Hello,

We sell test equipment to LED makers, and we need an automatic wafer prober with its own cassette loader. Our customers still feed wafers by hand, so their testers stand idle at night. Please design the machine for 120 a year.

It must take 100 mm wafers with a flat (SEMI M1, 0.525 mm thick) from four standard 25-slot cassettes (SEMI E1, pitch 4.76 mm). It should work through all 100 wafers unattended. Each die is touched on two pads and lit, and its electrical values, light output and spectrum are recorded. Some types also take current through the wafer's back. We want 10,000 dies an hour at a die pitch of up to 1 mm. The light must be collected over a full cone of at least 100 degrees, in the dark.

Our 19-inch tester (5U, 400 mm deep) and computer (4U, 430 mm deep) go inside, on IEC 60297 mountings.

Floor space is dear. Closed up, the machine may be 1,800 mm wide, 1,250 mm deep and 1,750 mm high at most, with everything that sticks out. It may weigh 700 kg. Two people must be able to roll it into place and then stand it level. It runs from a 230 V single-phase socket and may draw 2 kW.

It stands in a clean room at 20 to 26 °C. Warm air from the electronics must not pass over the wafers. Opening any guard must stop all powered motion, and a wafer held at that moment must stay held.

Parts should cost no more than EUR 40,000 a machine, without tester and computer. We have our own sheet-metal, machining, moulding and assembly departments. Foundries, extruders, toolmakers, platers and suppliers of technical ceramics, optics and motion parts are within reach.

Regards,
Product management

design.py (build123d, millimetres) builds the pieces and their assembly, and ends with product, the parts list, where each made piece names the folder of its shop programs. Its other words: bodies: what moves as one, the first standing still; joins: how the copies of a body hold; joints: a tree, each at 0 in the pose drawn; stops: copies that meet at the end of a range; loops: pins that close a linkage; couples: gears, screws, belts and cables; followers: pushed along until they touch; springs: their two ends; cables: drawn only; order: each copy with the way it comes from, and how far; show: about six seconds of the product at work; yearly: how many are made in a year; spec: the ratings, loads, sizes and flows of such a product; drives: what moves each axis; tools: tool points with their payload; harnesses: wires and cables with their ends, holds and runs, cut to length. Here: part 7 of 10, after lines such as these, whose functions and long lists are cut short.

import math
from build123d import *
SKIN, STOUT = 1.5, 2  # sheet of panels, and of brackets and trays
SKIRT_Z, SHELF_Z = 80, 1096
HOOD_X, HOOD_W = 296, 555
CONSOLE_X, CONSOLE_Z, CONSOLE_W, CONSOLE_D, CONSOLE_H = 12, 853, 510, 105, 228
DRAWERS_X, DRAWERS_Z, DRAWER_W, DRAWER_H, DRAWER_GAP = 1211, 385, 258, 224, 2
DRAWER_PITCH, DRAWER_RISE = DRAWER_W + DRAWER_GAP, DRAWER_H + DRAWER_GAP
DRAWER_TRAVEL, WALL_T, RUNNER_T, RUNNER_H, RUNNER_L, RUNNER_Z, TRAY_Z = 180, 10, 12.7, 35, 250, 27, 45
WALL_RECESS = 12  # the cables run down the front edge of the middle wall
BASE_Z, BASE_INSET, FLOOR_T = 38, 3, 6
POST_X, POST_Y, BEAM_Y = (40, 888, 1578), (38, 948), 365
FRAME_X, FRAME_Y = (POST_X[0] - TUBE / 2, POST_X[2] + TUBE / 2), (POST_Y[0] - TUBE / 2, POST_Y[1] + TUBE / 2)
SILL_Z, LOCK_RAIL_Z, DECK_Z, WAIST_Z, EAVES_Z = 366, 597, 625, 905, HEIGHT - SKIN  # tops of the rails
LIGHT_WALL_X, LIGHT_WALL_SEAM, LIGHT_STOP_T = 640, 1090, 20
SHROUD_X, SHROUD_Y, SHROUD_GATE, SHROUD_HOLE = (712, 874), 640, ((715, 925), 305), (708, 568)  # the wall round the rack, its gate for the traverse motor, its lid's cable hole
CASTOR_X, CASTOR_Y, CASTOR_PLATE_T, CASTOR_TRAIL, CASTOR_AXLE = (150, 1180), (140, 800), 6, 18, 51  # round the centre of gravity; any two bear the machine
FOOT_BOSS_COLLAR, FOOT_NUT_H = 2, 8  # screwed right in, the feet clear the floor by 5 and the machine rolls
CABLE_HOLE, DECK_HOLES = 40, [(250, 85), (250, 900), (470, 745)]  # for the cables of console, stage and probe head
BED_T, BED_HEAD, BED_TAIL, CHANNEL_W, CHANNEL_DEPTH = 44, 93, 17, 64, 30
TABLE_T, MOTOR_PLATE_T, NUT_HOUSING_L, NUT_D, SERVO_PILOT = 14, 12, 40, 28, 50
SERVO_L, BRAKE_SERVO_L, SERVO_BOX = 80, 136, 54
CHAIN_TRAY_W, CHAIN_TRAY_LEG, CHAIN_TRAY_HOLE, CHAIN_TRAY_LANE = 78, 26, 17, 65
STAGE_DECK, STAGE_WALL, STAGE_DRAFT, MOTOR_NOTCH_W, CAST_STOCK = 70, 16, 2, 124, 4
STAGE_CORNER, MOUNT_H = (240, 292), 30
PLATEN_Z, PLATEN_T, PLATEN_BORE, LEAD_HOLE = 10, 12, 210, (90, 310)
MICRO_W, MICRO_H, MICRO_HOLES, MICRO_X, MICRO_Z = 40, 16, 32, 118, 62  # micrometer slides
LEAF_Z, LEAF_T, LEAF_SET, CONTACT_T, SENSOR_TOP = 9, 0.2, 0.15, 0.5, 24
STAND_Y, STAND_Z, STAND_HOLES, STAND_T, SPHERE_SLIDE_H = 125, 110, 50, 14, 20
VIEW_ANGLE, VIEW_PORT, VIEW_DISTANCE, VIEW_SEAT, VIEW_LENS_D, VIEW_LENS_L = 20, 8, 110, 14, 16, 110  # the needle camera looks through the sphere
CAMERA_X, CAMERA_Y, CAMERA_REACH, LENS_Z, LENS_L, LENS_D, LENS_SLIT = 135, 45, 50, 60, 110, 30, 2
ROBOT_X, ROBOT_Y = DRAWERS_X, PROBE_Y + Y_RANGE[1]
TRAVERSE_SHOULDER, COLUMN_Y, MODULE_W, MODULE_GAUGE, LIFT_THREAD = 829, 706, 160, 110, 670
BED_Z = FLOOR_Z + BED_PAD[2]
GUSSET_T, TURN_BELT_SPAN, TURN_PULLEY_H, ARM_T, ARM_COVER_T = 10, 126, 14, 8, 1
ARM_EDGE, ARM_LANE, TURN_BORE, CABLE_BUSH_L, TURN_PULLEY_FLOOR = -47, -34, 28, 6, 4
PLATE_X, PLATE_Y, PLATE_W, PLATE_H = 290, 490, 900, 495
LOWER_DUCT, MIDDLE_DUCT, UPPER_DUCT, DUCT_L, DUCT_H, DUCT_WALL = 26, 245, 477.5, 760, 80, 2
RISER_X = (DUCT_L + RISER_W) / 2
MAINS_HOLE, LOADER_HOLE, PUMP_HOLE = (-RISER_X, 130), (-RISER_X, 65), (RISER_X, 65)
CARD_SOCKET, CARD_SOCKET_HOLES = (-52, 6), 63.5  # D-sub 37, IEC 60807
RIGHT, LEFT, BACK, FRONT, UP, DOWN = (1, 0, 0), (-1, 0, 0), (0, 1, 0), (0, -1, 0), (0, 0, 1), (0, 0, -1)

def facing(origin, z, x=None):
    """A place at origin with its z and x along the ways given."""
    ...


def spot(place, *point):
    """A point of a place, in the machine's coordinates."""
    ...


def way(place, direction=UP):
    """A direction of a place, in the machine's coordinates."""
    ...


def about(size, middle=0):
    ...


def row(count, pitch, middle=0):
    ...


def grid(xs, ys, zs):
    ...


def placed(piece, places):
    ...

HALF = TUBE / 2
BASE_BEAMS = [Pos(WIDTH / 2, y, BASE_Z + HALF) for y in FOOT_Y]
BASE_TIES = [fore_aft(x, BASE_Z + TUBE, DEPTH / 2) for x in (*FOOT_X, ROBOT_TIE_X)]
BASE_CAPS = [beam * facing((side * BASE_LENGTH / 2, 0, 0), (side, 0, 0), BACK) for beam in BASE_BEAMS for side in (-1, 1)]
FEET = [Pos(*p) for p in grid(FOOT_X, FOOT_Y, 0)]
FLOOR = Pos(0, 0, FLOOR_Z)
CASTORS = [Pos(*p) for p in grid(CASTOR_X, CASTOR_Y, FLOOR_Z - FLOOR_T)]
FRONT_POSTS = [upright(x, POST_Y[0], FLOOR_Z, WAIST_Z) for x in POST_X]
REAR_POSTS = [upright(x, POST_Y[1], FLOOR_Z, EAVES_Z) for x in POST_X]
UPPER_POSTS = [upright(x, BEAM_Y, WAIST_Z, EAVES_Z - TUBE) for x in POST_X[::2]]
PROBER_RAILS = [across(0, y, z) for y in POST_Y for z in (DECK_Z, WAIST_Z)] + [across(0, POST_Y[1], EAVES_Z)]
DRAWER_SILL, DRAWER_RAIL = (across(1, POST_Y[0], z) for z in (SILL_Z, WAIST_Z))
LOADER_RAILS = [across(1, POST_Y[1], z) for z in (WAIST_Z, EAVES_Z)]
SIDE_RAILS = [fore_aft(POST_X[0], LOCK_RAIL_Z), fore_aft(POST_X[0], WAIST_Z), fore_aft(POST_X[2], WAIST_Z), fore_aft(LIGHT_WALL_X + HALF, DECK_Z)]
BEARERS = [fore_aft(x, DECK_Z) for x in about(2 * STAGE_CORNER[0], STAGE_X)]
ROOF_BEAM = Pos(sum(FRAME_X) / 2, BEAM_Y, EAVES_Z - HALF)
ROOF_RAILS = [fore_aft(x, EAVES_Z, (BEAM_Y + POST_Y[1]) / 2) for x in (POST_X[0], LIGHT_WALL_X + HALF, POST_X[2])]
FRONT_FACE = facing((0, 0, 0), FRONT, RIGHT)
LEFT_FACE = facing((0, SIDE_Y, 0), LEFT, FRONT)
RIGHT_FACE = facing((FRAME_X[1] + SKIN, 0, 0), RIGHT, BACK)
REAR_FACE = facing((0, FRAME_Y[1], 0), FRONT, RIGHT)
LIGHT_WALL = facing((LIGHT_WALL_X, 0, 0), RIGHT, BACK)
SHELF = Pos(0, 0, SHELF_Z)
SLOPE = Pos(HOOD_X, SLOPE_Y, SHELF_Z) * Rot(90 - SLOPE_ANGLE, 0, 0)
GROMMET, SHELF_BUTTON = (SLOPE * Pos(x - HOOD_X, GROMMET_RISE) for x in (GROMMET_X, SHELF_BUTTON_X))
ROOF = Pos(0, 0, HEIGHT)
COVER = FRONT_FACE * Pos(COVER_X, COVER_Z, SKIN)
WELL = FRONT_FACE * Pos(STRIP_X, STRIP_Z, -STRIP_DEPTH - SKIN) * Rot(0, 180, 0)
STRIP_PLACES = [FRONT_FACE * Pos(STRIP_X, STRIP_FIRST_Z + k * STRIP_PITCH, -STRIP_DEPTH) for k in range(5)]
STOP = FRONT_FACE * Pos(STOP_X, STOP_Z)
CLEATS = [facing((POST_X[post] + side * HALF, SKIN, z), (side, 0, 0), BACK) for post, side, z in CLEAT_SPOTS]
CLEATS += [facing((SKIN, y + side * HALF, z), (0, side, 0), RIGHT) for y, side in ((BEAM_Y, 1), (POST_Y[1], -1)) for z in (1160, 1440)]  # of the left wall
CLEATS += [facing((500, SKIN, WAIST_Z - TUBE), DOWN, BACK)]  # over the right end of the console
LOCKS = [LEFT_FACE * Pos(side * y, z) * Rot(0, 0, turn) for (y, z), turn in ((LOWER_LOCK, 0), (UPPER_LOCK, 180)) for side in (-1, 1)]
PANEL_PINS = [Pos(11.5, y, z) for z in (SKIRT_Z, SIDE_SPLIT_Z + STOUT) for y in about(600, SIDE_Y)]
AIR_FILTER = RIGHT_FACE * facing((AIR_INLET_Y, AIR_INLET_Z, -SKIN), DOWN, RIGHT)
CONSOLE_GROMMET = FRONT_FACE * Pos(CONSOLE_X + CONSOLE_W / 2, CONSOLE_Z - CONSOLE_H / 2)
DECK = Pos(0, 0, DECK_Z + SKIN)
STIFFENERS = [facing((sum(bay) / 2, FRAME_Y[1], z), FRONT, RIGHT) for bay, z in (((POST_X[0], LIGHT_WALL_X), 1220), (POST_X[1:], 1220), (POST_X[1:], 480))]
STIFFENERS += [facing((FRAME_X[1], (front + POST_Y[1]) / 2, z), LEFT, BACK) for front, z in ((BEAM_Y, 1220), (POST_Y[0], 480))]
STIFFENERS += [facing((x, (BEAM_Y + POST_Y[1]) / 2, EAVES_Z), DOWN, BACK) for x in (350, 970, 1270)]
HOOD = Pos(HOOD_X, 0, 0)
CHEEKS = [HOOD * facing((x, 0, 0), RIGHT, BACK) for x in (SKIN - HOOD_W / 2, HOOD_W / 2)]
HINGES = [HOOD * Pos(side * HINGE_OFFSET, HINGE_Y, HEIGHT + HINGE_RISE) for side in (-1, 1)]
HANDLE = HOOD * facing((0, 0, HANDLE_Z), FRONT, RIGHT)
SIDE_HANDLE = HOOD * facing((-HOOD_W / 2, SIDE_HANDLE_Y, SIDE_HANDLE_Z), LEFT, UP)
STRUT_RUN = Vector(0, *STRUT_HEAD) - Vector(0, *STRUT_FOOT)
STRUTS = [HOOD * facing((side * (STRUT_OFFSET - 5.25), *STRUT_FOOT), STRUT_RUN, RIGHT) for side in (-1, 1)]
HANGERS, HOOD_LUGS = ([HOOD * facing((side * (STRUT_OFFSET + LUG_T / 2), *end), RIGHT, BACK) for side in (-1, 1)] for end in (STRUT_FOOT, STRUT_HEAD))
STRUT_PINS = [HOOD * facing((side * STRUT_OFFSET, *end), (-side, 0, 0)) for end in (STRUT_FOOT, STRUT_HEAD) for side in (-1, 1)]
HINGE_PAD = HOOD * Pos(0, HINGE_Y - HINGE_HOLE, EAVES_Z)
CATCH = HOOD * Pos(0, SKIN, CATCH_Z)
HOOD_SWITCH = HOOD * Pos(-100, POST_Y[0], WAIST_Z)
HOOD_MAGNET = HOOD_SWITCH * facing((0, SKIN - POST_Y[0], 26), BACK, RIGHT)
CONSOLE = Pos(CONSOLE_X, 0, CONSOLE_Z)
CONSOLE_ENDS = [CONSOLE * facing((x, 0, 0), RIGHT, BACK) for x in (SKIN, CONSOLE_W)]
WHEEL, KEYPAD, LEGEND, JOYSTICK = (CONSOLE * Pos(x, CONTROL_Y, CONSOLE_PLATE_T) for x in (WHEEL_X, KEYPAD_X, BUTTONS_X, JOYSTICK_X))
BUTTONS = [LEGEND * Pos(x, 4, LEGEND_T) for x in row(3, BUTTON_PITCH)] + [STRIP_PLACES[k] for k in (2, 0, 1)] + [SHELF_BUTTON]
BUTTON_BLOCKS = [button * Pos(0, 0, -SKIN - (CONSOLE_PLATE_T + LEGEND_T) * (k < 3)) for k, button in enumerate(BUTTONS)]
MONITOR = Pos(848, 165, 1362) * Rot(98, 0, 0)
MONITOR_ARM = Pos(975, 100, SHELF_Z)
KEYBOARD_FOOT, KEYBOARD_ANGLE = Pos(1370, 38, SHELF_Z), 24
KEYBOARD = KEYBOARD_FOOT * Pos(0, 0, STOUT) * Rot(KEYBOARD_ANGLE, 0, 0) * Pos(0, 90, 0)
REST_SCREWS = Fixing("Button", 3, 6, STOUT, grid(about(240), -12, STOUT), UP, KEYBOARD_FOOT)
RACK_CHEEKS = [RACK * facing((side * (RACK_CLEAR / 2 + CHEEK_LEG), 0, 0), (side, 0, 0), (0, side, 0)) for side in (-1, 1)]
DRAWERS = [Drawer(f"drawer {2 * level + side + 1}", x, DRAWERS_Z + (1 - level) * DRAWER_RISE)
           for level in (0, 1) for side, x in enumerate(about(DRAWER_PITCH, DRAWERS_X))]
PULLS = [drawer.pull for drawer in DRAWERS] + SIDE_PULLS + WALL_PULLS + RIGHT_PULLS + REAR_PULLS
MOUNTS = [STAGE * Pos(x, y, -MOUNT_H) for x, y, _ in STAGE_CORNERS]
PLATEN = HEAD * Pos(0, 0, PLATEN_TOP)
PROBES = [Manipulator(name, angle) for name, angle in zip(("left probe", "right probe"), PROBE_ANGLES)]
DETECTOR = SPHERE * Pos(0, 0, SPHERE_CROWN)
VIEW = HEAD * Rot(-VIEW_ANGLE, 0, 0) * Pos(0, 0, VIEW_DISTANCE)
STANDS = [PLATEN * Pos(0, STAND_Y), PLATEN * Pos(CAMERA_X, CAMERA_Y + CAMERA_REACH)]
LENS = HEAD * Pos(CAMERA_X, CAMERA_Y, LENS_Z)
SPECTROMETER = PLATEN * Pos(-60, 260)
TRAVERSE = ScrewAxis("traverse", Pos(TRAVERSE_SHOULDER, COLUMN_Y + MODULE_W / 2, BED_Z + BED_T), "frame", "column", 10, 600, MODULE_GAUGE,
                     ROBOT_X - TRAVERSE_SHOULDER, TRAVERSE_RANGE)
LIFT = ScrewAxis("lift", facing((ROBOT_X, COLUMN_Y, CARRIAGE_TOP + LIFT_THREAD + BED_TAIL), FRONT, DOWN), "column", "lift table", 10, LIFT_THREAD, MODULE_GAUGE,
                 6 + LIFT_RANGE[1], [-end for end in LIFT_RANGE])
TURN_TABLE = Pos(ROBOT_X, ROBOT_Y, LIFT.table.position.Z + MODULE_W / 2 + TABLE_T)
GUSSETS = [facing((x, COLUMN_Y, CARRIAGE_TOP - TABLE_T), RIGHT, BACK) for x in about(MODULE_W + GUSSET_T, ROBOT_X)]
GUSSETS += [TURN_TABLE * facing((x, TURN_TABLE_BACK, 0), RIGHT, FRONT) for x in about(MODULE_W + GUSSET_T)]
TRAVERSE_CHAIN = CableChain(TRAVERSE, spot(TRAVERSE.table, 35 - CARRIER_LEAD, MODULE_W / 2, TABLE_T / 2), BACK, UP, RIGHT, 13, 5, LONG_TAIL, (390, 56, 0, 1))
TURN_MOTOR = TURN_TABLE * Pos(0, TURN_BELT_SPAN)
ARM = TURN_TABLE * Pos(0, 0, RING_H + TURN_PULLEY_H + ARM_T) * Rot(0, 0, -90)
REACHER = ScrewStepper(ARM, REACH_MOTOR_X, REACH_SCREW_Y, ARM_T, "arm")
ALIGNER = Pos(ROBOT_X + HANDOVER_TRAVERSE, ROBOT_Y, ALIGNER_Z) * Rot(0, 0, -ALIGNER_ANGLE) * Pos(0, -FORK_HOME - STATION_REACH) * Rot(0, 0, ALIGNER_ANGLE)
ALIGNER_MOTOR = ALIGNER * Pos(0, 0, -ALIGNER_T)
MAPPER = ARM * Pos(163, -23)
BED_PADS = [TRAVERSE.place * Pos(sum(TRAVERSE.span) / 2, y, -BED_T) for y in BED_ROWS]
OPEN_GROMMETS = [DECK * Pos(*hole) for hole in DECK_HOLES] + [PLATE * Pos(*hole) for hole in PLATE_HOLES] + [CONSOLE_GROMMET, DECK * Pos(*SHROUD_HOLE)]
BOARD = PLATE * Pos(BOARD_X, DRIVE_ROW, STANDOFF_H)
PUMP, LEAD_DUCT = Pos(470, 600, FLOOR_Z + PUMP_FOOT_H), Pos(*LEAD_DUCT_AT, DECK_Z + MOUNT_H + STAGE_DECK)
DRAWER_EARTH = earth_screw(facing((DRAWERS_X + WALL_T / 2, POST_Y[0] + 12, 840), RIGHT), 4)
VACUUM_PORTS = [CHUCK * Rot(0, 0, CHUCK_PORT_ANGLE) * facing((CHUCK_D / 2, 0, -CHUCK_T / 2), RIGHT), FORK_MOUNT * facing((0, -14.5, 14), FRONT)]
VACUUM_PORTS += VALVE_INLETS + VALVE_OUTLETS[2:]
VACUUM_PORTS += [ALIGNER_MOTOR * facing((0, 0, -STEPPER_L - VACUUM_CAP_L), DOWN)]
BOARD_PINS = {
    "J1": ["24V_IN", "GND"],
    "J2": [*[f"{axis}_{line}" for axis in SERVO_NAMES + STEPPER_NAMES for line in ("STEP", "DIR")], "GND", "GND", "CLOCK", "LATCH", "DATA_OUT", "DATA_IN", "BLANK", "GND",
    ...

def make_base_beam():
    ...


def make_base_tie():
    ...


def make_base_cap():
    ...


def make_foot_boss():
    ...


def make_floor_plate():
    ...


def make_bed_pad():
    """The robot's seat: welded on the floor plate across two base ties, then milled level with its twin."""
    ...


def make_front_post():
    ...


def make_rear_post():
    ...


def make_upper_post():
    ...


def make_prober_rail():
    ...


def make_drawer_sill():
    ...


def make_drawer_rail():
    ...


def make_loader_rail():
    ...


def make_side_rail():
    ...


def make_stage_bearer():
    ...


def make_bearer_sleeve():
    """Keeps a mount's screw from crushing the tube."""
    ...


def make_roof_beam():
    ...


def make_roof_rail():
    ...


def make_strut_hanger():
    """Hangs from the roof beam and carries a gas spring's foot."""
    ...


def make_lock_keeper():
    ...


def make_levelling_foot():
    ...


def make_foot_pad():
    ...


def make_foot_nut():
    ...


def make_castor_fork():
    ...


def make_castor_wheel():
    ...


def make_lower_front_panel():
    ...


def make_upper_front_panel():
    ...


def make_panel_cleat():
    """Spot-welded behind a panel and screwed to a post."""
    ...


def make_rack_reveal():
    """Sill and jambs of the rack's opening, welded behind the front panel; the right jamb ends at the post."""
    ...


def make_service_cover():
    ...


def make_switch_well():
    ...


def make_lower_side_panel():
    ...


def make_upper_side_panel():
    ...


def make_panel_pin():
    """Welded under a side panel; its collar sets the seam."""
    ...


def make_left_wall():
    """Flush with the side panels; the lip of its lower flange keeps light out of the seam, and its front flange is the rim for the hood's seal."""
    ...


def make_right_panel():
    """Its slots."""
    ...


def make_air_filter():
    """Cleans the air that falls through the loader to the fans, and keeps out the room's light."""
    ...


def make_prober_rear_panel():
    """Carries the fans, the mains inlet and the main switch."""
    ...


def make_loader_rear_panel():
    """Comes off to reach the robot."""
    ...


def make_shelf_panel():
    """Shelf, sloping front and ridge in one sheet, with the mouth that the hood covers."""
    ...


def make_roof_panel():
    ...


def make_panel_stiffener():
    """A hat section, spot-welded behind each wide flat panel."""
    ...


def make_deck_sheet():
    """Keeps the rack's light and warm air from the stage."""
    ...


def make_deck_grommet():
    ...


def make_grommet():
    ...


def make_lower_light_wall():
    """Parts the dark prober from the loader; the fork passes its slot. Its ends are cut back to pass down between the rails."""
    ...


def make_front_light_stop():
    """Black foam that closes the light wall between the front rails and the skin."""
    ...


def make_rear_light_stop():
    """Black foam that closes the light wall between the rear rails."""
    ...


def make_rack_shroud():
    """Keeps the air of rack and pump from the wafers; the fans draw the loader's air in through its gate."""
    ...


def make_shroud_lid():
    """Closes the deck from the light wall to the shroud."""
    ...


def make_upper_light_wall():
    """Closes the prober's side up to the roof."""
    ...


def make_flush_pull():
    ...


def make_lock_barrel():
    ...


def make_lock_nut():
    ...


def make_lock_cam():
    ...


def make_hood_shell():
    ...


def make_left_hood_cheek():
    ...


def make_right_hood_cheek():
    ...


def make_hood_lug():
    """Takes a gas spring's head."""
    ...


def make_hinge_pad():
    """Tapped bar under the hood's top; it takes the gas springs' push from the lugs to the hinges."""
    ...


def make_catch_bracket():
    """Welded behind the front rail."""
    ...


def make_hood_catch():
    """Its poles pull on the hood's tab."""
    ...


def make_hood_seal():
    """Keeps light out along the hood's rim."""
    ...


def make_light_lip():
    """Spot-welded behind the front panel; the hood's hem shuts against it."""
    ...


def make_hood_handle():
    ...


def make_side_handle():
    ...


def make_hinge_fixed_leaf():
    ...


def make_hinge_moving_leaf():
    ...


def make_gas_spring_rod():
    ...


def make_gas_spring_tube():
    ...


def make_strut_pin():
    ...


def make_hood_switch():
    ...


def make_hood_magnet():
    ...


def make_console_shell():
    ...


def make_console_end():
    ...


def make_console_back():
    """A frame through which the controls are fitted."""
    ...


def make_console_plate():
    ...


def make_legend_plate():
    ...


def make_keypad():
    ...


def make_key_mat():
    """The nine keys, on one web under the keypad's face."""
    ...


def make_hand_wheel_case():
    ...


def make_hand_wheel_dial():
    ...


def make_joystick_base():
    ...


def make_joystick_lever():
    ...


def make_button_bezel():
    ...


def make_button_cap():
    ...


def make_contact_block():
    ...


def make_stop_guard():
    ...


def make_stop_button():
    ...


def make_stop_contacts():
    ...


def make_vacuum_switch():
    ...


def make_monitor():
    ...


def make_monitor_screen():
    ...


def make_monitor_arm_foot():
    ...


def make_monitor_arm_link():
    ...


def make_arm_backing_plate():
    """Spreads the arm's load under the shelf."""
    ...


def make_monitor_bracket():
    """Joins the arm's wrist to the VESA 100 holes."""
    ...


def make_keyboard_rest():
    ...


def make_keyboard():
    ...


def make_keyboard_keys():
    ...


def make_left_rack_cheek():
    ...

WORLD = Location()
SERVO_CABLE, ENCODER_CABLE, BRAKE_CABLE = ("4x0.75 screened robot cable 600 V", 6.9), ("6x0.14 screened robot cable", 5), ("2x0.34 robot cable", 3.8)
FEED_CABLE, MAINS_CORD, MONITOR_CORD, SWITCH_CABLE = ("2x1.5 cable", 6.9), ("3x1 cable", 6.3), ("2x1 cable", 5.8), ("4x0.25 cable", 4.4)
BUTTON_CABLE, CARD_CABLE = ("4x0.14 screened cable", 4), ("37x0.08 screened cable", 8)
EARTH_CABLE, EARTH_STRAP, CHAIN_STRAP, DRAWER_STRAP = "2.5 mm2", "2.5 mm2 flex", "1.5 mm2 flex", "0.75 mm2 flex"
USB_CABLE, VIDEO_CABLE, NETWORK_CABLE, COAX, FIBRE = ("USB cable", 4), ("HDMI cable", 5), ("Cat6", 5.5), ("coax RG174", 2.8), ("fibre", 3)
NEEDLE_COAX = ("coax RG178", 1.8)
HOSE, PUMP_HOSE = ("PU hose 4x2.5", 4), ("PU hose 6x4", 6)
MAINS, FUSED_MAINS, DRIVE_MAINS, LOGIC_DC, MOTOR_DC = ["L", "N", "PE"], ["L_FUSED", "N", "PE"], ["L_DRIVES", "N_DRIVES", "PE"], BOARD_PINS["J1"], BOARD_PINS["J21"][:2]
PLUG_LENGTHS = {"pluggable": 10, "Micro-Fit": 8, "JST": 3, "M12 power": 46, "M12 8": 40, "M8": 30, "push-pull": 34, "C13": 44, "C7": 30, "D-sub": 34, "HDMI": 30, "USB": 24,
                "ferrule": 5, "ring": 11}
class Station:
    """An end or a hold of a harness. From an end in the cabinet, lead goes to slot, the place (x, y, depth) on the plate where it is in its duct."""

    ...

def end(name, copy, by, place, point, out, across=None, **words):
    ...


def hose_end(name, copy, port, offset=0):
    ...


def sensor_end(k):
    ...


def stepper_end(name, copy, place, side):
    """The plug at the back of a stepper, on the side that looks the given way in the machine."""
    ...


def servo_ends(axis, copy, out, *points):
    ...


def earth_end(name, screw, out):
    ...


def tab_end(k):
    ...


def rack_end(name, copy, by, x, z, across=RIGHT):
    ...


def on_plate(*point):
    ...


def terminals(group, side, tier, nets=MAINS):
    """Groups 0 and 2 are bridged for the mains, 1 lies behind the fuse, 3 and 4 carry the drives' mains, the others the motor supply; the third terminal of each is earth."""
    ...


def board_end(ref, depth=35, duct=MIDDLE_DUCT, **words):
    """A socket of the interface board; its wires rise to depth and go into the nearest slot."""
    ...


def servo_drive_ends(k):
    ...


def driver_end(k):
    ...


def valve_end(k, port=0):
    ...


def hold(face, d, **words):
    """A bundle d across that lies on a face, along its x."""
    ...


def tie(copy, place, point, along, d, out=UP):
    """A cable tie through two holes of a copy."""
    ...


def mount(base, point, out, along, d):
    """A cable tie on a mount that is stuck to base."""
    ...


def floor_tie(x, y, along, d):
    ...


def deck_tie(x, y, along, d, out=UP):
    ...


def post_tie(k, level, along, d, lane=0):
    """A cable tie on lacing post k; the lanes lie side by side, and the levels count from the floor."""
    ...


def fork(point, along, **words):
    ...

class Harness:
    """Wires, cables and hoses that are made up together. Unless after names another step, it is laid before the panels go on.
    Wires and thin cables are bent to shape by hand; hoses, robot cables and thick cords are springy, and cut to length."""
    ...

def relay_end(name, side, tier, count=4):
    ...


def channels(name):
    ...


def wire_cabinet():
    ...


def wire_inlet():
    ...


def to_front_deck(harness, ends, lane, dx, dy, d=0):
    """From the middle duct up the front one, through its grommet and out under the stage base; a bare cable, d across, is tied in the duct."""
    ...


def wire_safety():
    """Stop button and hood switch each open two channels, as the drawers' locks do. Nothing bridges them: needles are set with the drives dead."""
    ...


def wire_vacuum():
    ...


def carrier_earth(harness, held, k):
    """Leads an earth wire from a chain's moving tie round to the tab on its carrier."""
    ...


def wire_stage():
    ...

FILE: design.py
def wire_loader():
    harness, lane = Harness("Loader", springy=True), (MIDDLE_DUCT - 17, 56)
    socket, brake, valve = board_end("J13", lane[1], fitted_in_place=True), board_end("J20", lane[1]), valve_end(2)
    drives, drivers, sensors = [servo_drive_ends(k) for k in (3, 4)], [driver_end(k) for k in (3, 4)], [sensor_end(k) for k in (5, 6, 7, 8, 11, 12)]
    traverse_motor = servo_ends(TRAVERSE, "Servo case-3", DOWN, *grid(39, about(18), -SERVO_L))
    lift_motor = servo_ends(LIFT, "Lift servo case-1", FRONT, *grid(39, -18, row(3, 18, SERVO_BOX / 2 - BRAKE_SERVO_L)))
    turn_motor, reach_motor = stepper_end("turn motor", "Stepper case-2", TURN_MOTOR, FRONT), stepper_end("reach motor", "Screw stepper case-2", REACHER.motor, LEFT)
    mapper, port = end("mapper", "Mapping sensor-1", "lead", MAPPER, (-15, 0, 4), LEFT), hose_end("fork", "Hose fitting-2", VACUUM_PORTS[1])

    # Along the floor
    terminal = terminals(2, 1, 0, ["PE"])
    trunk = harness.gather([socket, brake, valve, terminal, *drivers, *drives[0], *drives[1]], -1, lane)
    floor = [floor_tie(x, 878, RIGHT, d) for x, d in ((478, 18), (580, 16), (680, 16), (815, 16), (935, 16))]
    traverse_fixed, traverse_moving = harness.chain(2, 15.5)
    harness.lay(harness.climb(trunk, -RISER_X, lane, MIDDLE_DUCT - 70), on_plate(*LOADER_HOLE, lane[1]), on_plate(*LOADER_HOLE, -55), floor[0].ahead(-60), *floor,
                floor[4].ahead(20), traverse_fixed.ahead(-50), traverse_fixed, cover="ties")
    for plug in traverse_motor:
        harness.lay(floor[0], floor[0].ahead(30), plug.ahead(70), plug)
    harness.lay(floor[2], floor[2].ahead(15), sensors[0].ahead(20), sensors[0])
    side = [tie("Traverse chain tray-1", TRAVERSE_CHAIN.tray, (CHAIN_TRAY_LANE, y, 0), FRONT, 2.8) for y in row(4, -120)]
    harness.lay(floor[4], floor[4].ahead(20), side[0].ahead(-40), *side, side[3].ahead(20), (1470, 931, BED_Z + 16), (1470, 862.5, BED_Z + 16), sensors[1].ahead(35), sensors[1])

    # Through the gusset's window and up the column
    window = spot(GUSSETS[0], 82, 55, 0)
    back = [mount("Lift column-1", (ROBOT_X, COLUMN_Y + BED_T, z), BACK, UP, d) for z, d in zip(row(5, 150, BED_Z + 526), [15.5] + [10.5] * 4)]
    harness.lay(traverse_moving, traverse_moving.ahead(-50), (traverse_moving.ahead(-50)[0], *window[1:]), (ROBOT_X, *window[1:]), back[0].ahead(-25), *back, cover="ties")
    for plug in lift_motor:
        harness.lay(back[4], back[4].ahead(20), plug.shifted(0, 85, -70), plug.ahead(85), plug)
    harness.lay(back[4], back[4].ahead(20), sensors[2].shifted(0, 60, 20), sensors[2].ahead(20), sensors[2])
    gusset = mount("Gusset-2", spot(GUSSETS[1], 28, 110, GUSSET_T / 2), RIGHT, DOWN, 2.8)
    harness.lay(back[0], back[0].ahead(30), gusset.shifted(0, 28, 74), gusset.ahead(-40), gusset, gusset.ahead(20), sensors[3].shifted(24, 0, 30), sensors[3].shifted(24, 0, -14),
                sensors[3].ahead(14), sensors[3])
    lift_fixed, lift_moving = harness.chain(3, 10.5)
    harness.lay(back[0], back[0].ahead(50), lift_fixed.shifted(0, 53, -130), lift_fixed.ahead(-60), lift_fixed, cover="ties")

    # Turn table and arm
    table = tie("Turn table-1", TURN_TABLE, (45, 75, -TABLE_T), FRONT, 6.5, DOWN)
    inside = mount("Gusset-4", spot(GUSSETS[3], 56, 110, -GUSSET_T / 2), LEFT, UP, 7)
    harness.lay(lift_moving, lift_moving.ahead(-34), inside.ahead(-88), inside, inside.ahead(20), table.ahead(-35), table, cover="ties")
    harness.lay(table, table.ahead(28), turn_motor.ahead(58), turn_motor)
    harness.lay(table, table.ahead(42), tie("Turn table-1", TURN_TABLE, (-50, 40, -TABLE_T), LEFT, 2.8, DOWN), spot(TURN_TABLE, -94, 40, -TABLE_T - 1.4),
                sensors[4].ahead(28), sensors[4])
    bush = Station("holds", "bush", by="Cable bush-1", at=spot(TURN_TABLE, 0, 0, CABLE_BUSH_L / 2), along=list(UP))
    harness.loop(430, lift_moving, lift_moving.shifted(-20, -25, -70), bush.shifted(30, 38, -225), bush.ahead(-60), bush)
    rise = spot(ARM, 0, 0, -23)
    rear, front, outward = (tie("Arm plate-1", ARM, (*at, 0), along, d) for at, along, d in (((-50, ARM_LANE), LEFT, 6.5), ((70, ARM_LANE), RIGHT, 2.8), ((0, ARM_EDGE + 6), FRONT, 4)))
    harness.lay(bush, rise, spot(ARM, 0, ARM_LANE - 2, 7), rear.ahead(-15), rear, rear.ahead(15), spot(ARM, -95, ARM_LANE - 4, 12), reach_motor.ahead(36), reach_motor)
    harness.lay(rear, rear.ahead(12), spot(ARM, -68, -54, 3), sensors[5].ahead(24), sensors[5])
    harness.lay(bush, rise, spot(ARM, 4, ARM_LANE - 2, 5), front.ahead(-20), front, mapper)
    harness.lay(bush, rise, spot(ARM, 0, -24, 0), outward)
    harness.loop(270, outward, spot(ARM, -40, -130, 15), port)

    for k, motor, amps in ((3, traverse_motor, 1.6), (4, lift_motor, 2.6)):
        harness.servo(k, drives[k - 3], motor, amps)
    for k, motor in enumerate((turn_motor, reach_motor), 3):
        harness.stepper(k, drivers[k - 3], motor)
    harness.sensors(socket, *sensors, mapper)
    harness.wires(CHAIN_STRAP, terminal, carrier_earth(harness, traverse_moving, 13), ["PE"])
    harness.cable(BRAKE_CABLE, brake, lift_motor[2], BOARD_PINS["J20"], 0.3)
    harness.cable(HOSE, valve, port)


WALL_TIE_RISE = 90
WALL_TIE_ZS = [780] + [DRAWERS_Z + level * DRAWER_RISE + WALL_TIE_RISE for level in (1, 0.5, 0)]


def wire_drawers():
    harness, lane = Harness("Drawers and aligner", "@drawer 4", springy=True), (MIDDLE_DUCT - 14, 36)
    socket, lamps, valve, driver = board_end("J14", 45, fitted_in_place=True), board_end("J18", 44, fitted_in_place=True), valve_end(3), driver_end(5)
    motor, port = stepper_end("aligner motor", "Hollow stepper case-1", ALIGNER_MOTOR, RIGHT), hose_end("aligner", "Hose fitting-7", VACUUM_PORTS[6])
    locks = [end(f"lock {k}", f"Guard lock-{k}", "Micro-Fit 2x4", drawer.lock, (0, 0, 8), LEFT, BACK, keyed="label") for k, drawer in enumerate(DRAWERS, 1)]
    relay, line = relay_end("relay", 1, 1), end("line sensor", "Line sensor-1", "lead", ALIGNER, (-69, -8, 8), FRONT)

    behind = POST_Y[0] + HALF
    xs = row(5, 105, 580)
    rail = [mount("Deck sheet-1", (x, 48, DECK_Z + SKIN), UP, RIGHT, 11) for x in xs[:3]] + [mount("Prober rail-1", (x, 42, DECK_Z), UP, RIGHT, 11) for x in xs[3:]]
    foot, post = (mount("Front post-2", (POST_X[1], behind, z), BACK, UP, 11) for z in (690, 810))
    harness.lay(*to_front_deck(harness, [relay, driver, valve, socket, lamps], lane, 6, 5), (290, 55, 644), (330, 48, 638), *rail,
                rail[4].ahead(20), (850, 68, 640), foot.ahead(-45), foot, post, cover="ties")
    split = harness.lay(post, post.ahead(70), mount("Prober rail-2", (830, behind, WAIST_Z - HALF), BACK, LEFT, 8.5))
    harness.lay(split, split.ahead(25), motor.ahead(42), motor)
    harness.lay(split, split.ahead(25), port.ahead(40), port)
    harness.lay(split, split.ahead(25), spot(ALIGNER, 60, -40, 6), mount("Aligner bracket-1", spot(ALIGNER, 20, -40, 0), UP, LEFT, 2.8), line.ahead(32), line)

    top = [mount("Drawer rail-1", (x, behind, WAIST_Z - HALF), BACK, RIGHT, 8) for x in row(3, 110, 1055)]
    edge = [hold(facing((DRAWERS_X, FRAME_Y[0] + WALL_RECESS, z), FRONT, DOWN), d, tie="Drawer wall-2") for z, d in zip(WALL_TIE_ZS, (9.5, 9.5, 6.5, 6.5))]
    harness.lay(post, post.ahead(70), *top, top[2].ahead(20), top[2].shifted(20, 0, -45), edge[0].shifted(-26, 0, 50), edge[0].ahead(-30), *edge, cover="ties")
    earth = earth_end("earth screw", DRAWER_EARTH, FRONT)
    harness.lay(earth, earth.ahead(30), edge[0].ahead(-25), edge[0], dressed=True)
    for k, (drawer, lock) in enumerate(zip(DRAWERS, locks)):
        side, z, above = drawer.side, drawer.place.position.Z, edge[1 + 2 * (k // 2)]
        arm, wall = (tie("Drawer wall-2", WORLD, (DRAWERS_X + side * WALL_T / 2, y, z + rise), BACK, d, (side, 0, 0)) for y, rise, d in ((90, TRAY_Z + 15, 4), (70, 0, 4)))
        harness.lay(above, above.ahead(10), arm.shifted(3 * side, -62), arm, arm.ahead(15), lock.ahead(25), lock, dressed=True)
        harness.signals(socket, lock, (6 + 2 * k, 7 + 2 * k), (7, 8), 0.13)
        harness.lay(above, above.ahead(WALL_TIE_RISE), above.shifted(7 * side, 0, -WALL_TIE_RISE), wall.ahead(-25), wall, dressed=True)
        tray = tie(f"Drawer tray-{k + 1}", drawer.tray, (-side * 60, 45, -STOUT), BACK, 4, DOWN)
        harness.loop(385, wall, wall.ahead(120), wall.shifted(32 * side, 157, 15), tray.ahead(145), tray, cover="sleeve")
        ends = [end(f"lamp {2 * k + n}", f"Drawer lamp-{2 * k + n}", "solder", lamp, (0, 0, -14), DOWN, RIGHT, pitch=3, after=f"Drawer lamp-{2 * k + n}")
                for n, lamp in enumerate(drawer.lamps, 1)]
        for n, lamp in enumerate(ends):
            harness.signals(lamps, harness.lay(tray, tray.ahead(-18), lamp.ahead(13), lamp, dressed=True), [3 * k + 2 + n], [2])
        harness.signals(lamps, ends[0], [3 * k + 1])
        harness.wires("AWG26 flex", *ends, ["+24V"], 0.02)
        harness.wires(DRAWER_STRAP, earth, harness.lay(tray, tray.ahead(-21), tab_end(8 + k), dressed=True), ["PE"])
    # Both channels run through all four locks in turn; 24 V and ground are looped from one to the next
    loop = channels("DRAWERS")
    harness.wires("AWG26 flex", relay, locks[0], loop[::2], 0.02, (1, 3), (1, 3))
    harness.wires("AWG26 flex", locks[3], relay, loop[1::2], 0.02, (2, 4), (2, 4))
    harness.signals(socket, locks[0], (4, 5), (5, 6), 0.13)
    for k, pair in enumerate(zip(locks, locks[1:]), 1):
        harness.wires("AWG26 flex", *pair, [f"LOCKED{k}_A", f"LOCKED{k}_B", "+24V", "GND"], 0.13, (2, 4, 5, 6), (1, 3, 5, 6))
    harness.sensors(socket, line)
    harness.stepper(5, driver, motor)
    harness.cable(HOSE, valve, port)


def wire_buttons(harness, socket, buttons, first):
    """Lit buttons: contact and lamp have a wire each; 24 V and ground are looped from one to the next."""
    for k, button in enumerate(buttons):
        harness.signals(socket, button, (first + 2 * k, first + 2 * k + 1))
    supply = first + 2 * len(buttons)
    harness.signals(socket, buttons[0], (supply, supply + 1), (3, 4), 0.06)
    for pair in zip(buttons, buttons[1:]):
        harness.wires("AWG26 flex", *pair, ["+24V", "GND"], 0.04, (3, 4), (3, 4))


def button_end(k, point=(0, 0, -46), out=DOWN):
    return end(f"button {k}", f"Contact block-{k}", "ferrule", BUTTON_BLOCKS[k - 1], point, out, BACK, pitch=6)


def wire_console():
    """It is wired on the bench; its tail is threaded to the board once the front panel is on."""
    harness, lane = Harness("Console", "Contact block-3"), (MIDDLE_DUCT + 8, 35)
    socket, buttons = board_end("J16", fitted_in_place=True, after="@upper front"), [button_end(k) for k in (1, 2, 3)]
    keypad = end("keypad", "Keypad-1", "Dupont 10", KEYPAD, (0, 0, -12), DOWN, RIGHT)
    wheel = end("hand wheel", "Hand wheel case-1", "ferrule", WHEEL, (0, 0, -26), DOWN, BACK, pitch=5)
    stick = end("joystick", "Joystick base-1", "JST XH 4", JOYSTICK, (0, 0, -34), DOWN, BACK, keyed="label")
    x, _, z = spot(CONSOLE_GROMMET)
    inside = harness.lay(*to_front_deck(harness, [socket], lane, -7, -4), (249, 35, 645), (x, 35, z), fork((x, -30, z), FRONT), cover="braid")
    for side, ends in ((-1, [keypad, wheel]), (1, [*buttons, stick])):
        held = mount("Console shell-1", (x + side * 35, SKIN - CONSOLE_D, z + 15), BACK, (side, 0, 0), 4.5)
        harness.lay(inside, held.ahead(-35), held)
        for station in ends:
            at = station.words["at"]
            harness.lay(held, (at[0], *held.words["at"][1:]), (*at[:2], z + 25), station)
    wire_buttons(harness, socket, buttons, 1)
    harness.signals(socket, keypad, range(9, 19))
    harness.signals(socket, wheel, (19, 20, 21, 18))
    harness.signals(socket, stick, (22, 23, 24, 8))


def wire_strip():
    """The green button resets the safety relay: after a stop or an open guard, the drives stay dead until it is pressed."""
    harness, lane = Harness("Switch strip", "@lower front"), (MIDDLE_DUCT + 16, 50)
    socket, relay = board_end("J15", 50), relay_end("relay", 1, 3, 2)
    switches = [end(f"vacuum switch {k}", f"Vacuum switch-{k}", "JST ZH 3", STRIP_PLACES[k + 2], (15, 0, -18), RIGHT, BACK, keyed="label") for k in (1, 2)]
    buttons = [button_end(k, (15, 0, -30), RIGHT) for k in (4, 5, 6)]
    ties = [mount("Lower front panel-1", (180, SKIN, z), BACK, DOWN, 4.5) for z in (510, 410)]
    harness.lay(harness.climb(harness.gather([relay, socket], 1, lane), RISER_X + 15, lane, 440), on_plate(RISER_X + 15, 460, lane[1]), on_plate(RISER_X + 72, 460, lane[1]),
                ties[0].ahead(-34), *ties, cover="braid")
    for held, ends in zip(ties, (switches, buttons)):
        for station in ends:
            harness.lay(held, held.ahead(15), station.ahead(30), station)
    for k, switch in enumerate(switches):
        harness.signals(socket, switch, range(3 * k + 1, 3 * k + 4))
    wire_buttons(harness, socket, buttons[1:], 9)
    harness.signals(socket, buttons[0], [8], [2])
    harness.wires("AWG26 flex", buttons[2], buttons[0], ["+24V"], 0.02, [3], [3])
    harness.wires("AWG26 flex", relay, buttons[0], ["RESET_13", "RESET_14"], 0.02, to=(1, 4))


def wire_probe_head():
    harness, lane = Harness("Probe head"), (UPPER_DUCT, 24)
    light, handler = board_end("J22", 30, UPPER_DUCT), rack_end("handler", "Tester-1", "D-sub 15", 420, 520)
    needles, meter = rack_end("needles", "Tester-1", "D-sub 9", 470, 520), rack_end("light meter", "Tester-1", "BNC", 510, 520)
    ports = [rack_end(f"USB {k}", "Computer-1", "USB-A", x, 275) for k, x in enumerate((455, 480, 505), 1)]
    camera, ring = end("camera", "Camera-1", "USB-B", LENS, (0, 0, LENS_L + 42), UP), end("ring light", "Ring light-1", "lead", LENS, (-22, 0, 6), LEFT)
    detector, spectrometer = end("detector", "Detector-1", "SMA", DETECTOR, (22, 0, 24), RIGHT), end("spectrometer", "Spectrometer-1", "USB-B", SPECTROMETER, (75, -25, 28), RIGHT, BACK)

    def plate_tie(x, y, along, d):
        return tie("Probe plate-1", PLATEN, (x, y, 0), along, d)

    right, rear = plate_tie(70, 150, BACK, 5.5), plate_tie(LEAD_HOLE[0], LEAD_HOLE[1] - 35, BACK, 10.5)
    for k, (probe, side) in enumerate(zip(PROBES, (-1, 1)), 1):
        leaf = end(f"needle {k}", f"Sensor leaf-{k}", "solder", probe.place, (70, -11, LEAF_Z + LEAF_T), FRONT, RIGHT, pitch=1)
        contact = end(f"edge sensor {k}", f"Sensor contact-{k}", "solder", probe.place, (52, 6 + CONTACT_T, 16), BACK)
        held = hold(probe.place * facing((MICRO_X - MICRO_H - 3, side * 6, SENSOR_TOP + 15), (0, side, 0), UP), 3.5, tie=f"Probe arm-{k}")
        for station, y, lead in ((leaf, -36, 24), (contact, 16, 10)):
            harness.lay(station, station.ahead(lead), *[spot(probe.place, *at, SENSOR_TOP + 3) for at in ((60, y), (62, side * 9), (94, side * 8))], held.ahead(-6), held)
        first = harness.loop(175, held, spot(PLATEN, side * 92, -10, 40), plate_tie(side * 88, 90, BACK, 3.5))
        harness.lay(first, *([first.ahead(20), right.ahead(-15), right] if side > 0 else [first.ahead(109), plate_tie(0, 199, RIGHT, 3.5), rear.ahead(-76), rear]))
        for pin, amps in ((3 * k - 2, 0.8), (3 * k - 1, 0.01)):  # force and sense; the screens are on the tester's guard
            harness.cable(NEEDLE_COAX, needles, leaf, [f"NEEDLE{k}"], amps, pin)
        harness.wires("AWG26 PTFE", needles, contact, [f"TOUCH{k}"], 0.01, [3 * k])
    harness.loop(270, detector, detector.shifted(55, 25, -5), right.shifted(0, -45, 30), right)
    harness.lay(ring, ring.ahead(25), right.ahead(-30), right, right.ahead(30), rear.ahead(-40), rear)
    stand = mount("Optics stand-2", spot(STANDS[1], 0, STAND_T, 88), BACK, DOWN, 4)
    harness.lay(camera, camera.ahead(60), stand.ahead(-162), stand, stand.ahead(40), rear.shifted(10, -85, 10), rear.ahead(-30), rear)
    viewer = end("needle camera", "Camera-2", "USB-B", VIEW, (0, 0, VIEW_LENS_L + 42), UP)
    stand = mount("Optics stand-1", spot(STANDS[0], 0, STAND_T, 88), BACK, DOWN, 4)
    harness.loop(290, viewer, viewer.ahead(65), stand.shifted(0, 30, 190), stand)
    harness.lay(stand, stand.ahead(40), rear.shifted(-15, -85, 20), rear.ahead(-30), rear)
    harness.lay(spectrometer, spectrometer.ahead(40), rear.ahead(-40), rear)

    # Down to the rack
    (x, y), hole = DECK_HOLES[2], spot(PLATEN, *LEAD_HOLE, 4)
    base, under = mount("Stage base-1", (440, 680, DECK_Z + MOUNT_H + STAGE_DECK), UP, BACK, 11), deck_tie(x, 535, FRONT, 11, DOWN)
    harness.lay(rear, hole, (*hole[:2], 960), base.ahead(-28), base, (x, y, 734), (x, y, 580), under.shifted(0, 140, -40), under.ahead(-60), under, cover="braid")
    for plug in (needles, meter):
        harness.lay(under, under.ahead(28), (plug.start[0], 507, plug.start[2]), plug)
    post = [post_tie(1, level, DOWN, 8.5, -1) for level in (3, 2)]
    harness.lay(under, under.ahead(28), post[0].shifted(0, -16, 60), post[0].ahead(-20), *post)
    for plug in ports:
        harness.lay(post[1], post[1].ahead(30), (plug.start[0], post[1].start[1], plug.start[2]), plug)
    last = harness.lay(*harness.gather([light], -1, lane), fork(on_plate(20, *lane), BACK))
    harness.lay(last, on_plate(0, *lane), on_plate(0, PLATE_H + 30, lane[1]), under.ahead(45), under, cover="sleeve")
    harness.signals(light, ring, (1, 2), amps=0.09)
    harness.cable(COAX, detector, meter)
    harness.cable(USB_CABLE, camera, ports[0], amps=0.6)
    harness.cable(USB_CABLE, spectrometer, ports[1], amps=0.4)
    harness.cable(USB_CABLE, viewer, ports[2], amps=0.8)

    harness = Harness("Fibre")
    sphere, slit = end("sphere", "Detector-1", "SMA", DETECTOR, (0, 0, 45), UP), end("spectrometer", "Spectrometer-1", "SMA", SPECTROMETER, (-40, -60, 25), FRONT)
    harness.cable(FIBRE, sphere, harness.loop(440, sphere, sphere.shifted(-45, 25, 75), slit.shifted(0, -115, 110), slit.shifted(0, -80, 15), slit))

    harness, socket, lane = Harness("Tester handshake"), board_end("J24", 58, UPPER_DUCT), (UPPER_DUCT + 5, 58)
    last, held = harness.lay(*harness.gather([socket], -1, lane), fork(on_plate(20, *lane), BACK), cover="twisted"), deck_tie(350, 490, RIGHT, 3.5, DOWN)
    harness.lay(last, on_plate(0, *lane), held.ahead(-118), held, held.ahead(15), handler.ahead(62), handler, cover="sleeve")
    harness.signals(socket, handler, range(1, 8))


def wire_rack():
    harness, socket = Harness("Motion card", springy=True), Station("ends", "J2", board="Interface board-1", ref="J2")
    card, rise = rack_end("computer", "Computer-1", "D-sub 37", 422, 228, UP), spot(BOARD, *CARD_SOCKET, 100)
    socket.start = spot(BOARD, *CARD_SOCKET, 14 + PLUG_LENGTHS["D-sub"])
    deck = [deck_tie(x, rise[1], RIGHT, 8, DOWN) for x in (250, 325)] + [deck_tie(395, y, BACK, 8, DOWN) for y in (355, 470)]
    post = [post_tie(1, level, DOWN, 8, 1) for level in (3, 2, 1)]
    harness.lay(socket, rise, deck[0].shifted(-70, 0, -20), *deck[:2], deck[1].shifted(56, 15), *deck[2:], deck[3].shifted(10, 62, -15), *post, post[2].shifted(3, -11, -45), card)
    harness.cable(CARD_CABLE, socket, card, BOARD_PINS["J2"], 0.01)

    harness = Harness("Tester data")
    ends = [rack_end(copy[:-2].lower(), copy, "RJ45", 560, z) for copy, z in (("Computer-1", 275), ("Tester-1", 375))]
    harness.cable(NETWORK_CABLE, ends[0], harness.lay(ends[0], ends[0].ahead(60), ends[1].ahead(90), ends[1]))

    harness, lane, (x, y) = Harness("Rack mains", springy=True), (LOWER_DUCT - 5, 45), (MAINS_HOLE[0] + 6, MAINS_HOLE[1] - 5)
    feeds, pump = [terminals(k // 2, -1, k % 2) for k in range(3)], end("pump", "Vacuum pump-1", "lead", PUMP, (0, 50, 56), BACK)
    computer, tester = rack_end("computer", "Computer-1", "C13", 635, 200), rack_end("tester", "Tester-1", "C13", 635, 355)
    first, *floor = (mount("Floor plate-1", spot(FLOOR, *at), UP, along, 13.5) for *at, along in ((345, 775, FRONT), (415, 720, RIGHT), (550, 720, RIGHT), (624, 635, FRONT)))
    post = [post_tie(2, level, UP, d, -1) for level, d in enumerate((13, 6.5))]
    harness.lay(*harness.gather(feeds, -1, lane), on_plate(x, *lane), start := fork(on_plate(x, y - 50, lane[1]), UP))
    harness.lay(start, on_plate(x, y, lane[1]), on_plate(x, y, -55), first.shifted(0, 45, 10), first, first.shifted(10, -45), *floor[:2], floor[1].shifted(62, -14), floor[2],
                floor[2].shifted(0, -72, 10), post[0], cover="ties")
    harness.lay(floor[0], floor[0].ahead(55), pump.ahead(55), pump)
    harness.lay(*post)
    for held, plug in zip(post, (computer, tester)):
        harness.lay(held, (held.start[0], held.start[1] - 8, plug.start[2] - 8), plug)
    for feed, load, nets, amps in zip(feeds, (computer, tester, pump), (MAINS, MAINS, FUSED_MAINS), (1.1, 0.9, 0.3)):
        harness.cable(MAINS_CORD, feed, load, nets, amps)

def wire_desk():
    harness, lane, (x, y) = Harness("Desk", REST_SCREWS.names[0], springy=True), (MIDDLE_DUCT - 12, 70), (MAINS_HOLE[0] + 7, MAINS_HOLE[1] + 8)
    feed, socket, button = terminals(1, 1, 1, MAINS[:2]), board_end("J17", lane[1]), button_end(7)
    video, usb = rack_end("video", "Computer-1", "HDMI", 700, 230), rack_end("USB", "Computer-1", "USB-A", 730, 230)
    monitor = [end(f"monitor {name}", "Monitor-1", by, MONITOR, (x, -95, -28), FRONT, RIGHT) for name, by, x in (("mains", "C7", -120), ("video", "HDMI", -85))]
    keyboard = end("keyboard", "Keyboard-1", "lead", KEYBOARD, (-165, 55, 9), LEFT)

    post = [post_tie(3, level, UP, d) for level, d in enumerate((10, 11.5, 11.5, 11.5))]
    floor = [floor_tie(*at, 10) for at in ((465, 750, RIGHT), (605, 750, RIGHT), (690, 660, FRONT))]
    harness.lay(harness.climb(harness.gather([socket, feed], -1, lane), x, lane, y + 50), on_plate(x, y, lane[1]), on_plate(x, y, -75), floor[0].shifted(-70, 0, 10), *floor[:2],
                floor[1].shifted(70, -16), floor[2], floor[2].shifted(0, -66, 11), *post, cover="ties")
    for plug in (video, usb):
        harness.lay(plug, post[1].shifted(3, -12, -46), post[1])

    # Up the light wall, over its seam and to the front
    y = post[0].start[1]
    lower = [mount("Lower light wall-1", (LIGHT_WALL_X, y, z), RIGHT, UP, 11.5) for z in row(3, 146, 886)]
    upper = mount("Upper light wall-1", (LIGHT_WALL_X, y, LIGHT_WALL_SEAM + 58), RIGHT, UP, 11.5)
    forward = [mount("Upper light wall-1", (LIGHT_WALL_X, at, LIGHT_WALL_SEAM + 100), RIGHT, FRONT, 11.5) for at in (470, 325)]
    harness.lay(post[3], (*SHROUD_HOLE, DECK_Z - 25), (*SHROUD_HOLE, DECK_Z + 25), lower[0].ahead(-30), *lower, lower[2].ahead(15), (LIGHT_WALL_X + 36, y, LIGHT_WALL_SEAM), upper.ahead(-15), upper,
                upper.shifted(0, -10, 38), *forward, cover="ties")
    harness.lay(forward[1], forward[1].ahead(30), button.ahead(45), button)
    grommet = Station("holds", "grommet", by="Grommet-1", at=spot(GROMMET), along=way(GROMMET))
    harness.lay(forward[1], forward[1].ahead(40), grommet.ahead(-60), grommet)
    for plug, length in zip(monitor, (190, 170)):
        harness.loop(length, grommet, grommet.shifted(-25, -55, 15), plug)
    harness.lay(grommet, grommet.ahead(35), (900, 168, SHELF_Z + 12), (1100, 168, SHELF_Z + 12), keyboard.ahead(40), keyboard)
    harness.cable(MONITOR_CORD, feed, monitor[0], FUSED_MAINS[:2], 0.15)
    harness.cable(VIDEO_CABLE, video, monitor[1])
    harness.cable(USB_CABLE, usb, keyboard, amps=0.1)
    harness.cable(BUTTON_CABLE, socket, button, BOARD_PINS["J17"], 0.02)


for wire in (wire_cabinet, wire_inlet, wire_safety, wire_vacuum, wire_stage, wire_loader, wire_drawers, wire_console, wire_strip, wire_probe_head, wire_rack, wire_desk):
    wire()


if __name__ == "__main__":
    assembly = Compound(children=[
        *placed(make_base_beam(), BASE_BEAMS),  # Base beam
        *placed(make_base_tie(), BASE_TIES),  # Base tie
        *placed(make_base_cap(), BASE_CAPS),  # Base cap
        *placed(make_foot_boss(), [foot * Pos(0, 0, BASE_Z) for foot in FEET]),  # Foot boss
        FLOOR * make_floor_plate(),  # Floor plate-1
        *placed(make_bed_pad(), BED_PADS),  # Bed pad
        Pos(0, 0, 0) * make_rack_shroud(),  # Rack shroud-1
        DECK * make_shroud_lid(),  # Shroud lid-1
        *placed(make_front_post(), FRONT_POSTS),  # Front post
        *placed(make_rear_post(), REAR_POSTS),  # Rear post
        *placed(make_upper_post(), UPPER_POSTS),  # Upper post
        *placed(make_prober_rail(), PROBER_RAILS),  # Prober rail
        DRAWER_SILL * make_drawer_sill(),  # Drawer sill-1
        DRAWER_RAIL * make_drawer_rail(),  # Drawer rail-1
        *placed(make_loader_rail(), LOADER_RAILS),  # Loader rail
        *placed(make_side_rail(), SIDE_RAILS),  # Side rail
        *placed(make_stage_bearer(), BEARERS),  # Stage bearer
        *placed(make_bearer_sleeve(), MOUNTS),  # Bearer sleeve
        ROOF_BEAM * make_roof_beam(),  # Roof beam-1
        *placed(make_roof_rail(), ROOF_RAILS),  # Roof rail
        *placed(make_strut_hanger(), HANGERS),  # Strut hanger
        *placed(make_lock_keeper(), [lock * Pos(0, 0, -FRAME_X[0]) for lock in LOCKS]),  # Lock keeper
        *placed(make_levelling_foot(), FEET),  # Levelling foot
        *placed(make_foot_pad(), FEET),  # Foot pad
        *placed(make_foot_nut(), [foot * Pos(0, 0, BASE_Z - FOOT_BOSS_COLLAR - FOOT_NUT_H) for foot in FEET]),  # Foot nut
        *placed(make_castor_fork(), CASTORS),  # Castor fork
        *placed(make_castor_wheel(), [castor * facing((CASTOR_TRAIL, 0, -CASTOR_AXLE), BACK) for castor in CASTORS]),  # Castor wheel
        FRONT_FACE * make_lower_front_panel(),  # Lower front panel-1
        FRONT_FACE * make_upper_front_panel(),  # Upper front panel-1
        *placed(make_panel_cleat(), CLEATS),  # Panel cleat
        FRONT_FACE * make_rack_reveal(),  # Rack reveal-1
        COVER * make_service_cover(),  # Service cover-1
        WELL * make_switch_well(),  # Switch well-1
        LEFT_FACE * make_lower_side_panel(),  # Lower side panel-1
        LEFT_FACE * make_upper_side_panel(),  # Upper side panel-1
        *placed(make_panel_pin(), PANEL_PINS),  # Panel pin
        LEFT_FACE * make_left_wall(),  # Left wall-1
        RIGHT_FACE * make_right_panel(),  # Right panel-1
        AIR_FILTER * make_air_filter(),  # Air filter-1
        REAR_FACE * make_prober_rear_panel(),  # Prober rear panel-1
        REAR_FACE * make_loader_rear_panel(),  # Loader rear panel-1
        SHELF * make_shelf_panel(),  # Shelf panel-1
        ROOF * make_roof_panel(),  # Roof panel-1
        *placed(make_panel_stiffener(), STIFFENERS),  # Panel stiffener
        DECK * make_deck_sheet(),  # Deck sheet-1
        *placed(make_deck_grommet(), OPEN_GROMMETS),  # Deck grommet
        GROMMET * make_grommet(),  # Grommet-1
        LIGHT_WALL * make_lower_light_wall(),  # Lower light wall-1
        LIGHT_WALL * make_upper_light_wall(),  # Upper light wall-1
        LIGHT_WALL * make_front_light_stop(),  # Front light stop-1
        LIGHT_WALL * make_rear_light_stop(),  # Rear light stop-1
        *placed(make_flush_pull(), PULLS),  # Flush pull
        *placed(make_lock_barrel(), LOCKS),  # Lock barrel
        *placed(make_lock_nut(), [lock * Pos(0, 0, -SKIN) for lock in LOCKS]),  # Lock nut
        *placed(make_lock_cam(), [lock * Pos(0, 0, -FRAME_X[0]) for lock in LOCKS]),  # Lock cam
        HOOD * make_hood_shell(),  # Hood shell-1
        CHEEKS[0] * make_left_hood_cheek(),  # Left hood cheek-1
        CHEEKS[1] * make_right_hood_cheek(),  # Right hood cheek-1
        *placed(make_hood_lug(), HOOD_LUGS),  # Hood lug
        HINGE_PAD * make_hinge_pad(),  # Hinge pad-1
        CATCH * make_catch_bracket(),  # Catch bracket-1
        CATCH * make_hood_catch(),  # Hood catch-1
        SLOPE * make_hood_seal(),  # Hood seal-1
        FRONT_FACE * Pos(HOOD_X, 0, -SKIN) * make_light_lip(),  # Light lip-1
        HANDLE * make_hood_handle(),  # Hood handle-1
        SIDE_HANDLE * make_side_handle(),  # Side handle-1
        *placed(make_hinge_fixed_leaf(), HINGES),  # Hinge fixed leaf
        *placed(make_hinge_moving_leaf(), HINGES),  # Hinge moving leaf
        *placed(make_gas_spring_rod(), STRUTS),  # Gas spring rod
        *placed(make_gas_spring_tube(), [strut * Pos(0, 0, STRUT_RUN.length) for strut in STRUTS]),  # Gas spring tube
        *placed(make_strut_pin(), STRUT_PINS),  # Strut pin
        HOOD_SWITCH * make_hood_switch(),  # Hood switch-1
        HOOD_MAGNET * make_hood_magnet(),  # Hood magnet-1
        CONSOLE * make_console_shell(),  # Console shell-1
        *placed(make_console_end(), CONSOLE_ENDS),  # Console end
        CONSOLE * FRONT_FACE * make_console_back(),  # Console back-1
        CONSOLE * make_console_plate(),  # Console plate-1
        LEGEND * make_legend_plate(),  # Legend plate-1
        KEYPAD * make_keypad(),  # Keypad-1
        KEYPAD * make_key_mat(),  # Key mat-1
        WHEEL * make_hand_wheel_case(),  # Hand wheel case-1
        WHEEL * make_hand_wheel_dial(),  # Hand wheel dial-1
        JOYSTICK * make_joystick_base(),  # Joystick base-1
        JOYSTICK * Pos(0, 0, 2) * make_joystick_lever(),  # Joystick lever-1
        *placed(make_button_bezel(), BUTTONS),  # Button bezel
        *placed(make_button_cap(), BUTTONS[0:6:3]),  # Green button
        *placed(make_button_cap(), BUTTONS[1::3]),  # Amber button
        *placed(make_button_cap(), BUTTONS[2::3] + [SHELF_BUTTON]),  # Red button
        *placed(make_contact_block(), BUTTON_BLOCKS),  # Contact block
        STOP * make_stop_guard(),  # Stop guard-1
        STOP * Pos(0, 0, 2) * make_stop_button(),  # Stop button-1
        STOP * Pos(0, 0, -SKIN) * make_stop_contacts(),  # Stop contacts-1
        *placed(make_vacuum_switch(), STRIP_PLACES[3:]),  # Vacuum switch
        MONITOR * make_monitor(),  # Monitor-1
        MONITOR * make_monitor_screen(),  # Monitor screen-1
        MONITOR_ARM * make_monitor_arm_foot(),  # Monitor arm foot-1
        MONITOR_ARM * make_monitor_arm_link(),  # Monitor arm link-1
        MONITOR_ARM * make_arm_backing_plate(),  # Arm backing plate-1
        MONITOR_ARM * make_monitor_bracket(),  # Monitor bracket-1
        KEYBOARD_FOOT * make_keyboard_rest(),  # Keyboard rest-1
        KEYBOARD * make_keyboard(),  # Keyboard-1
        KEYBOARD * Pos(0, 22, 16) * make_keyboard_keys(),  # Keyboard keys-1
        RACK_CHEEKS[0] * make_left_rack_cheek(),  # Left rack cheek-1
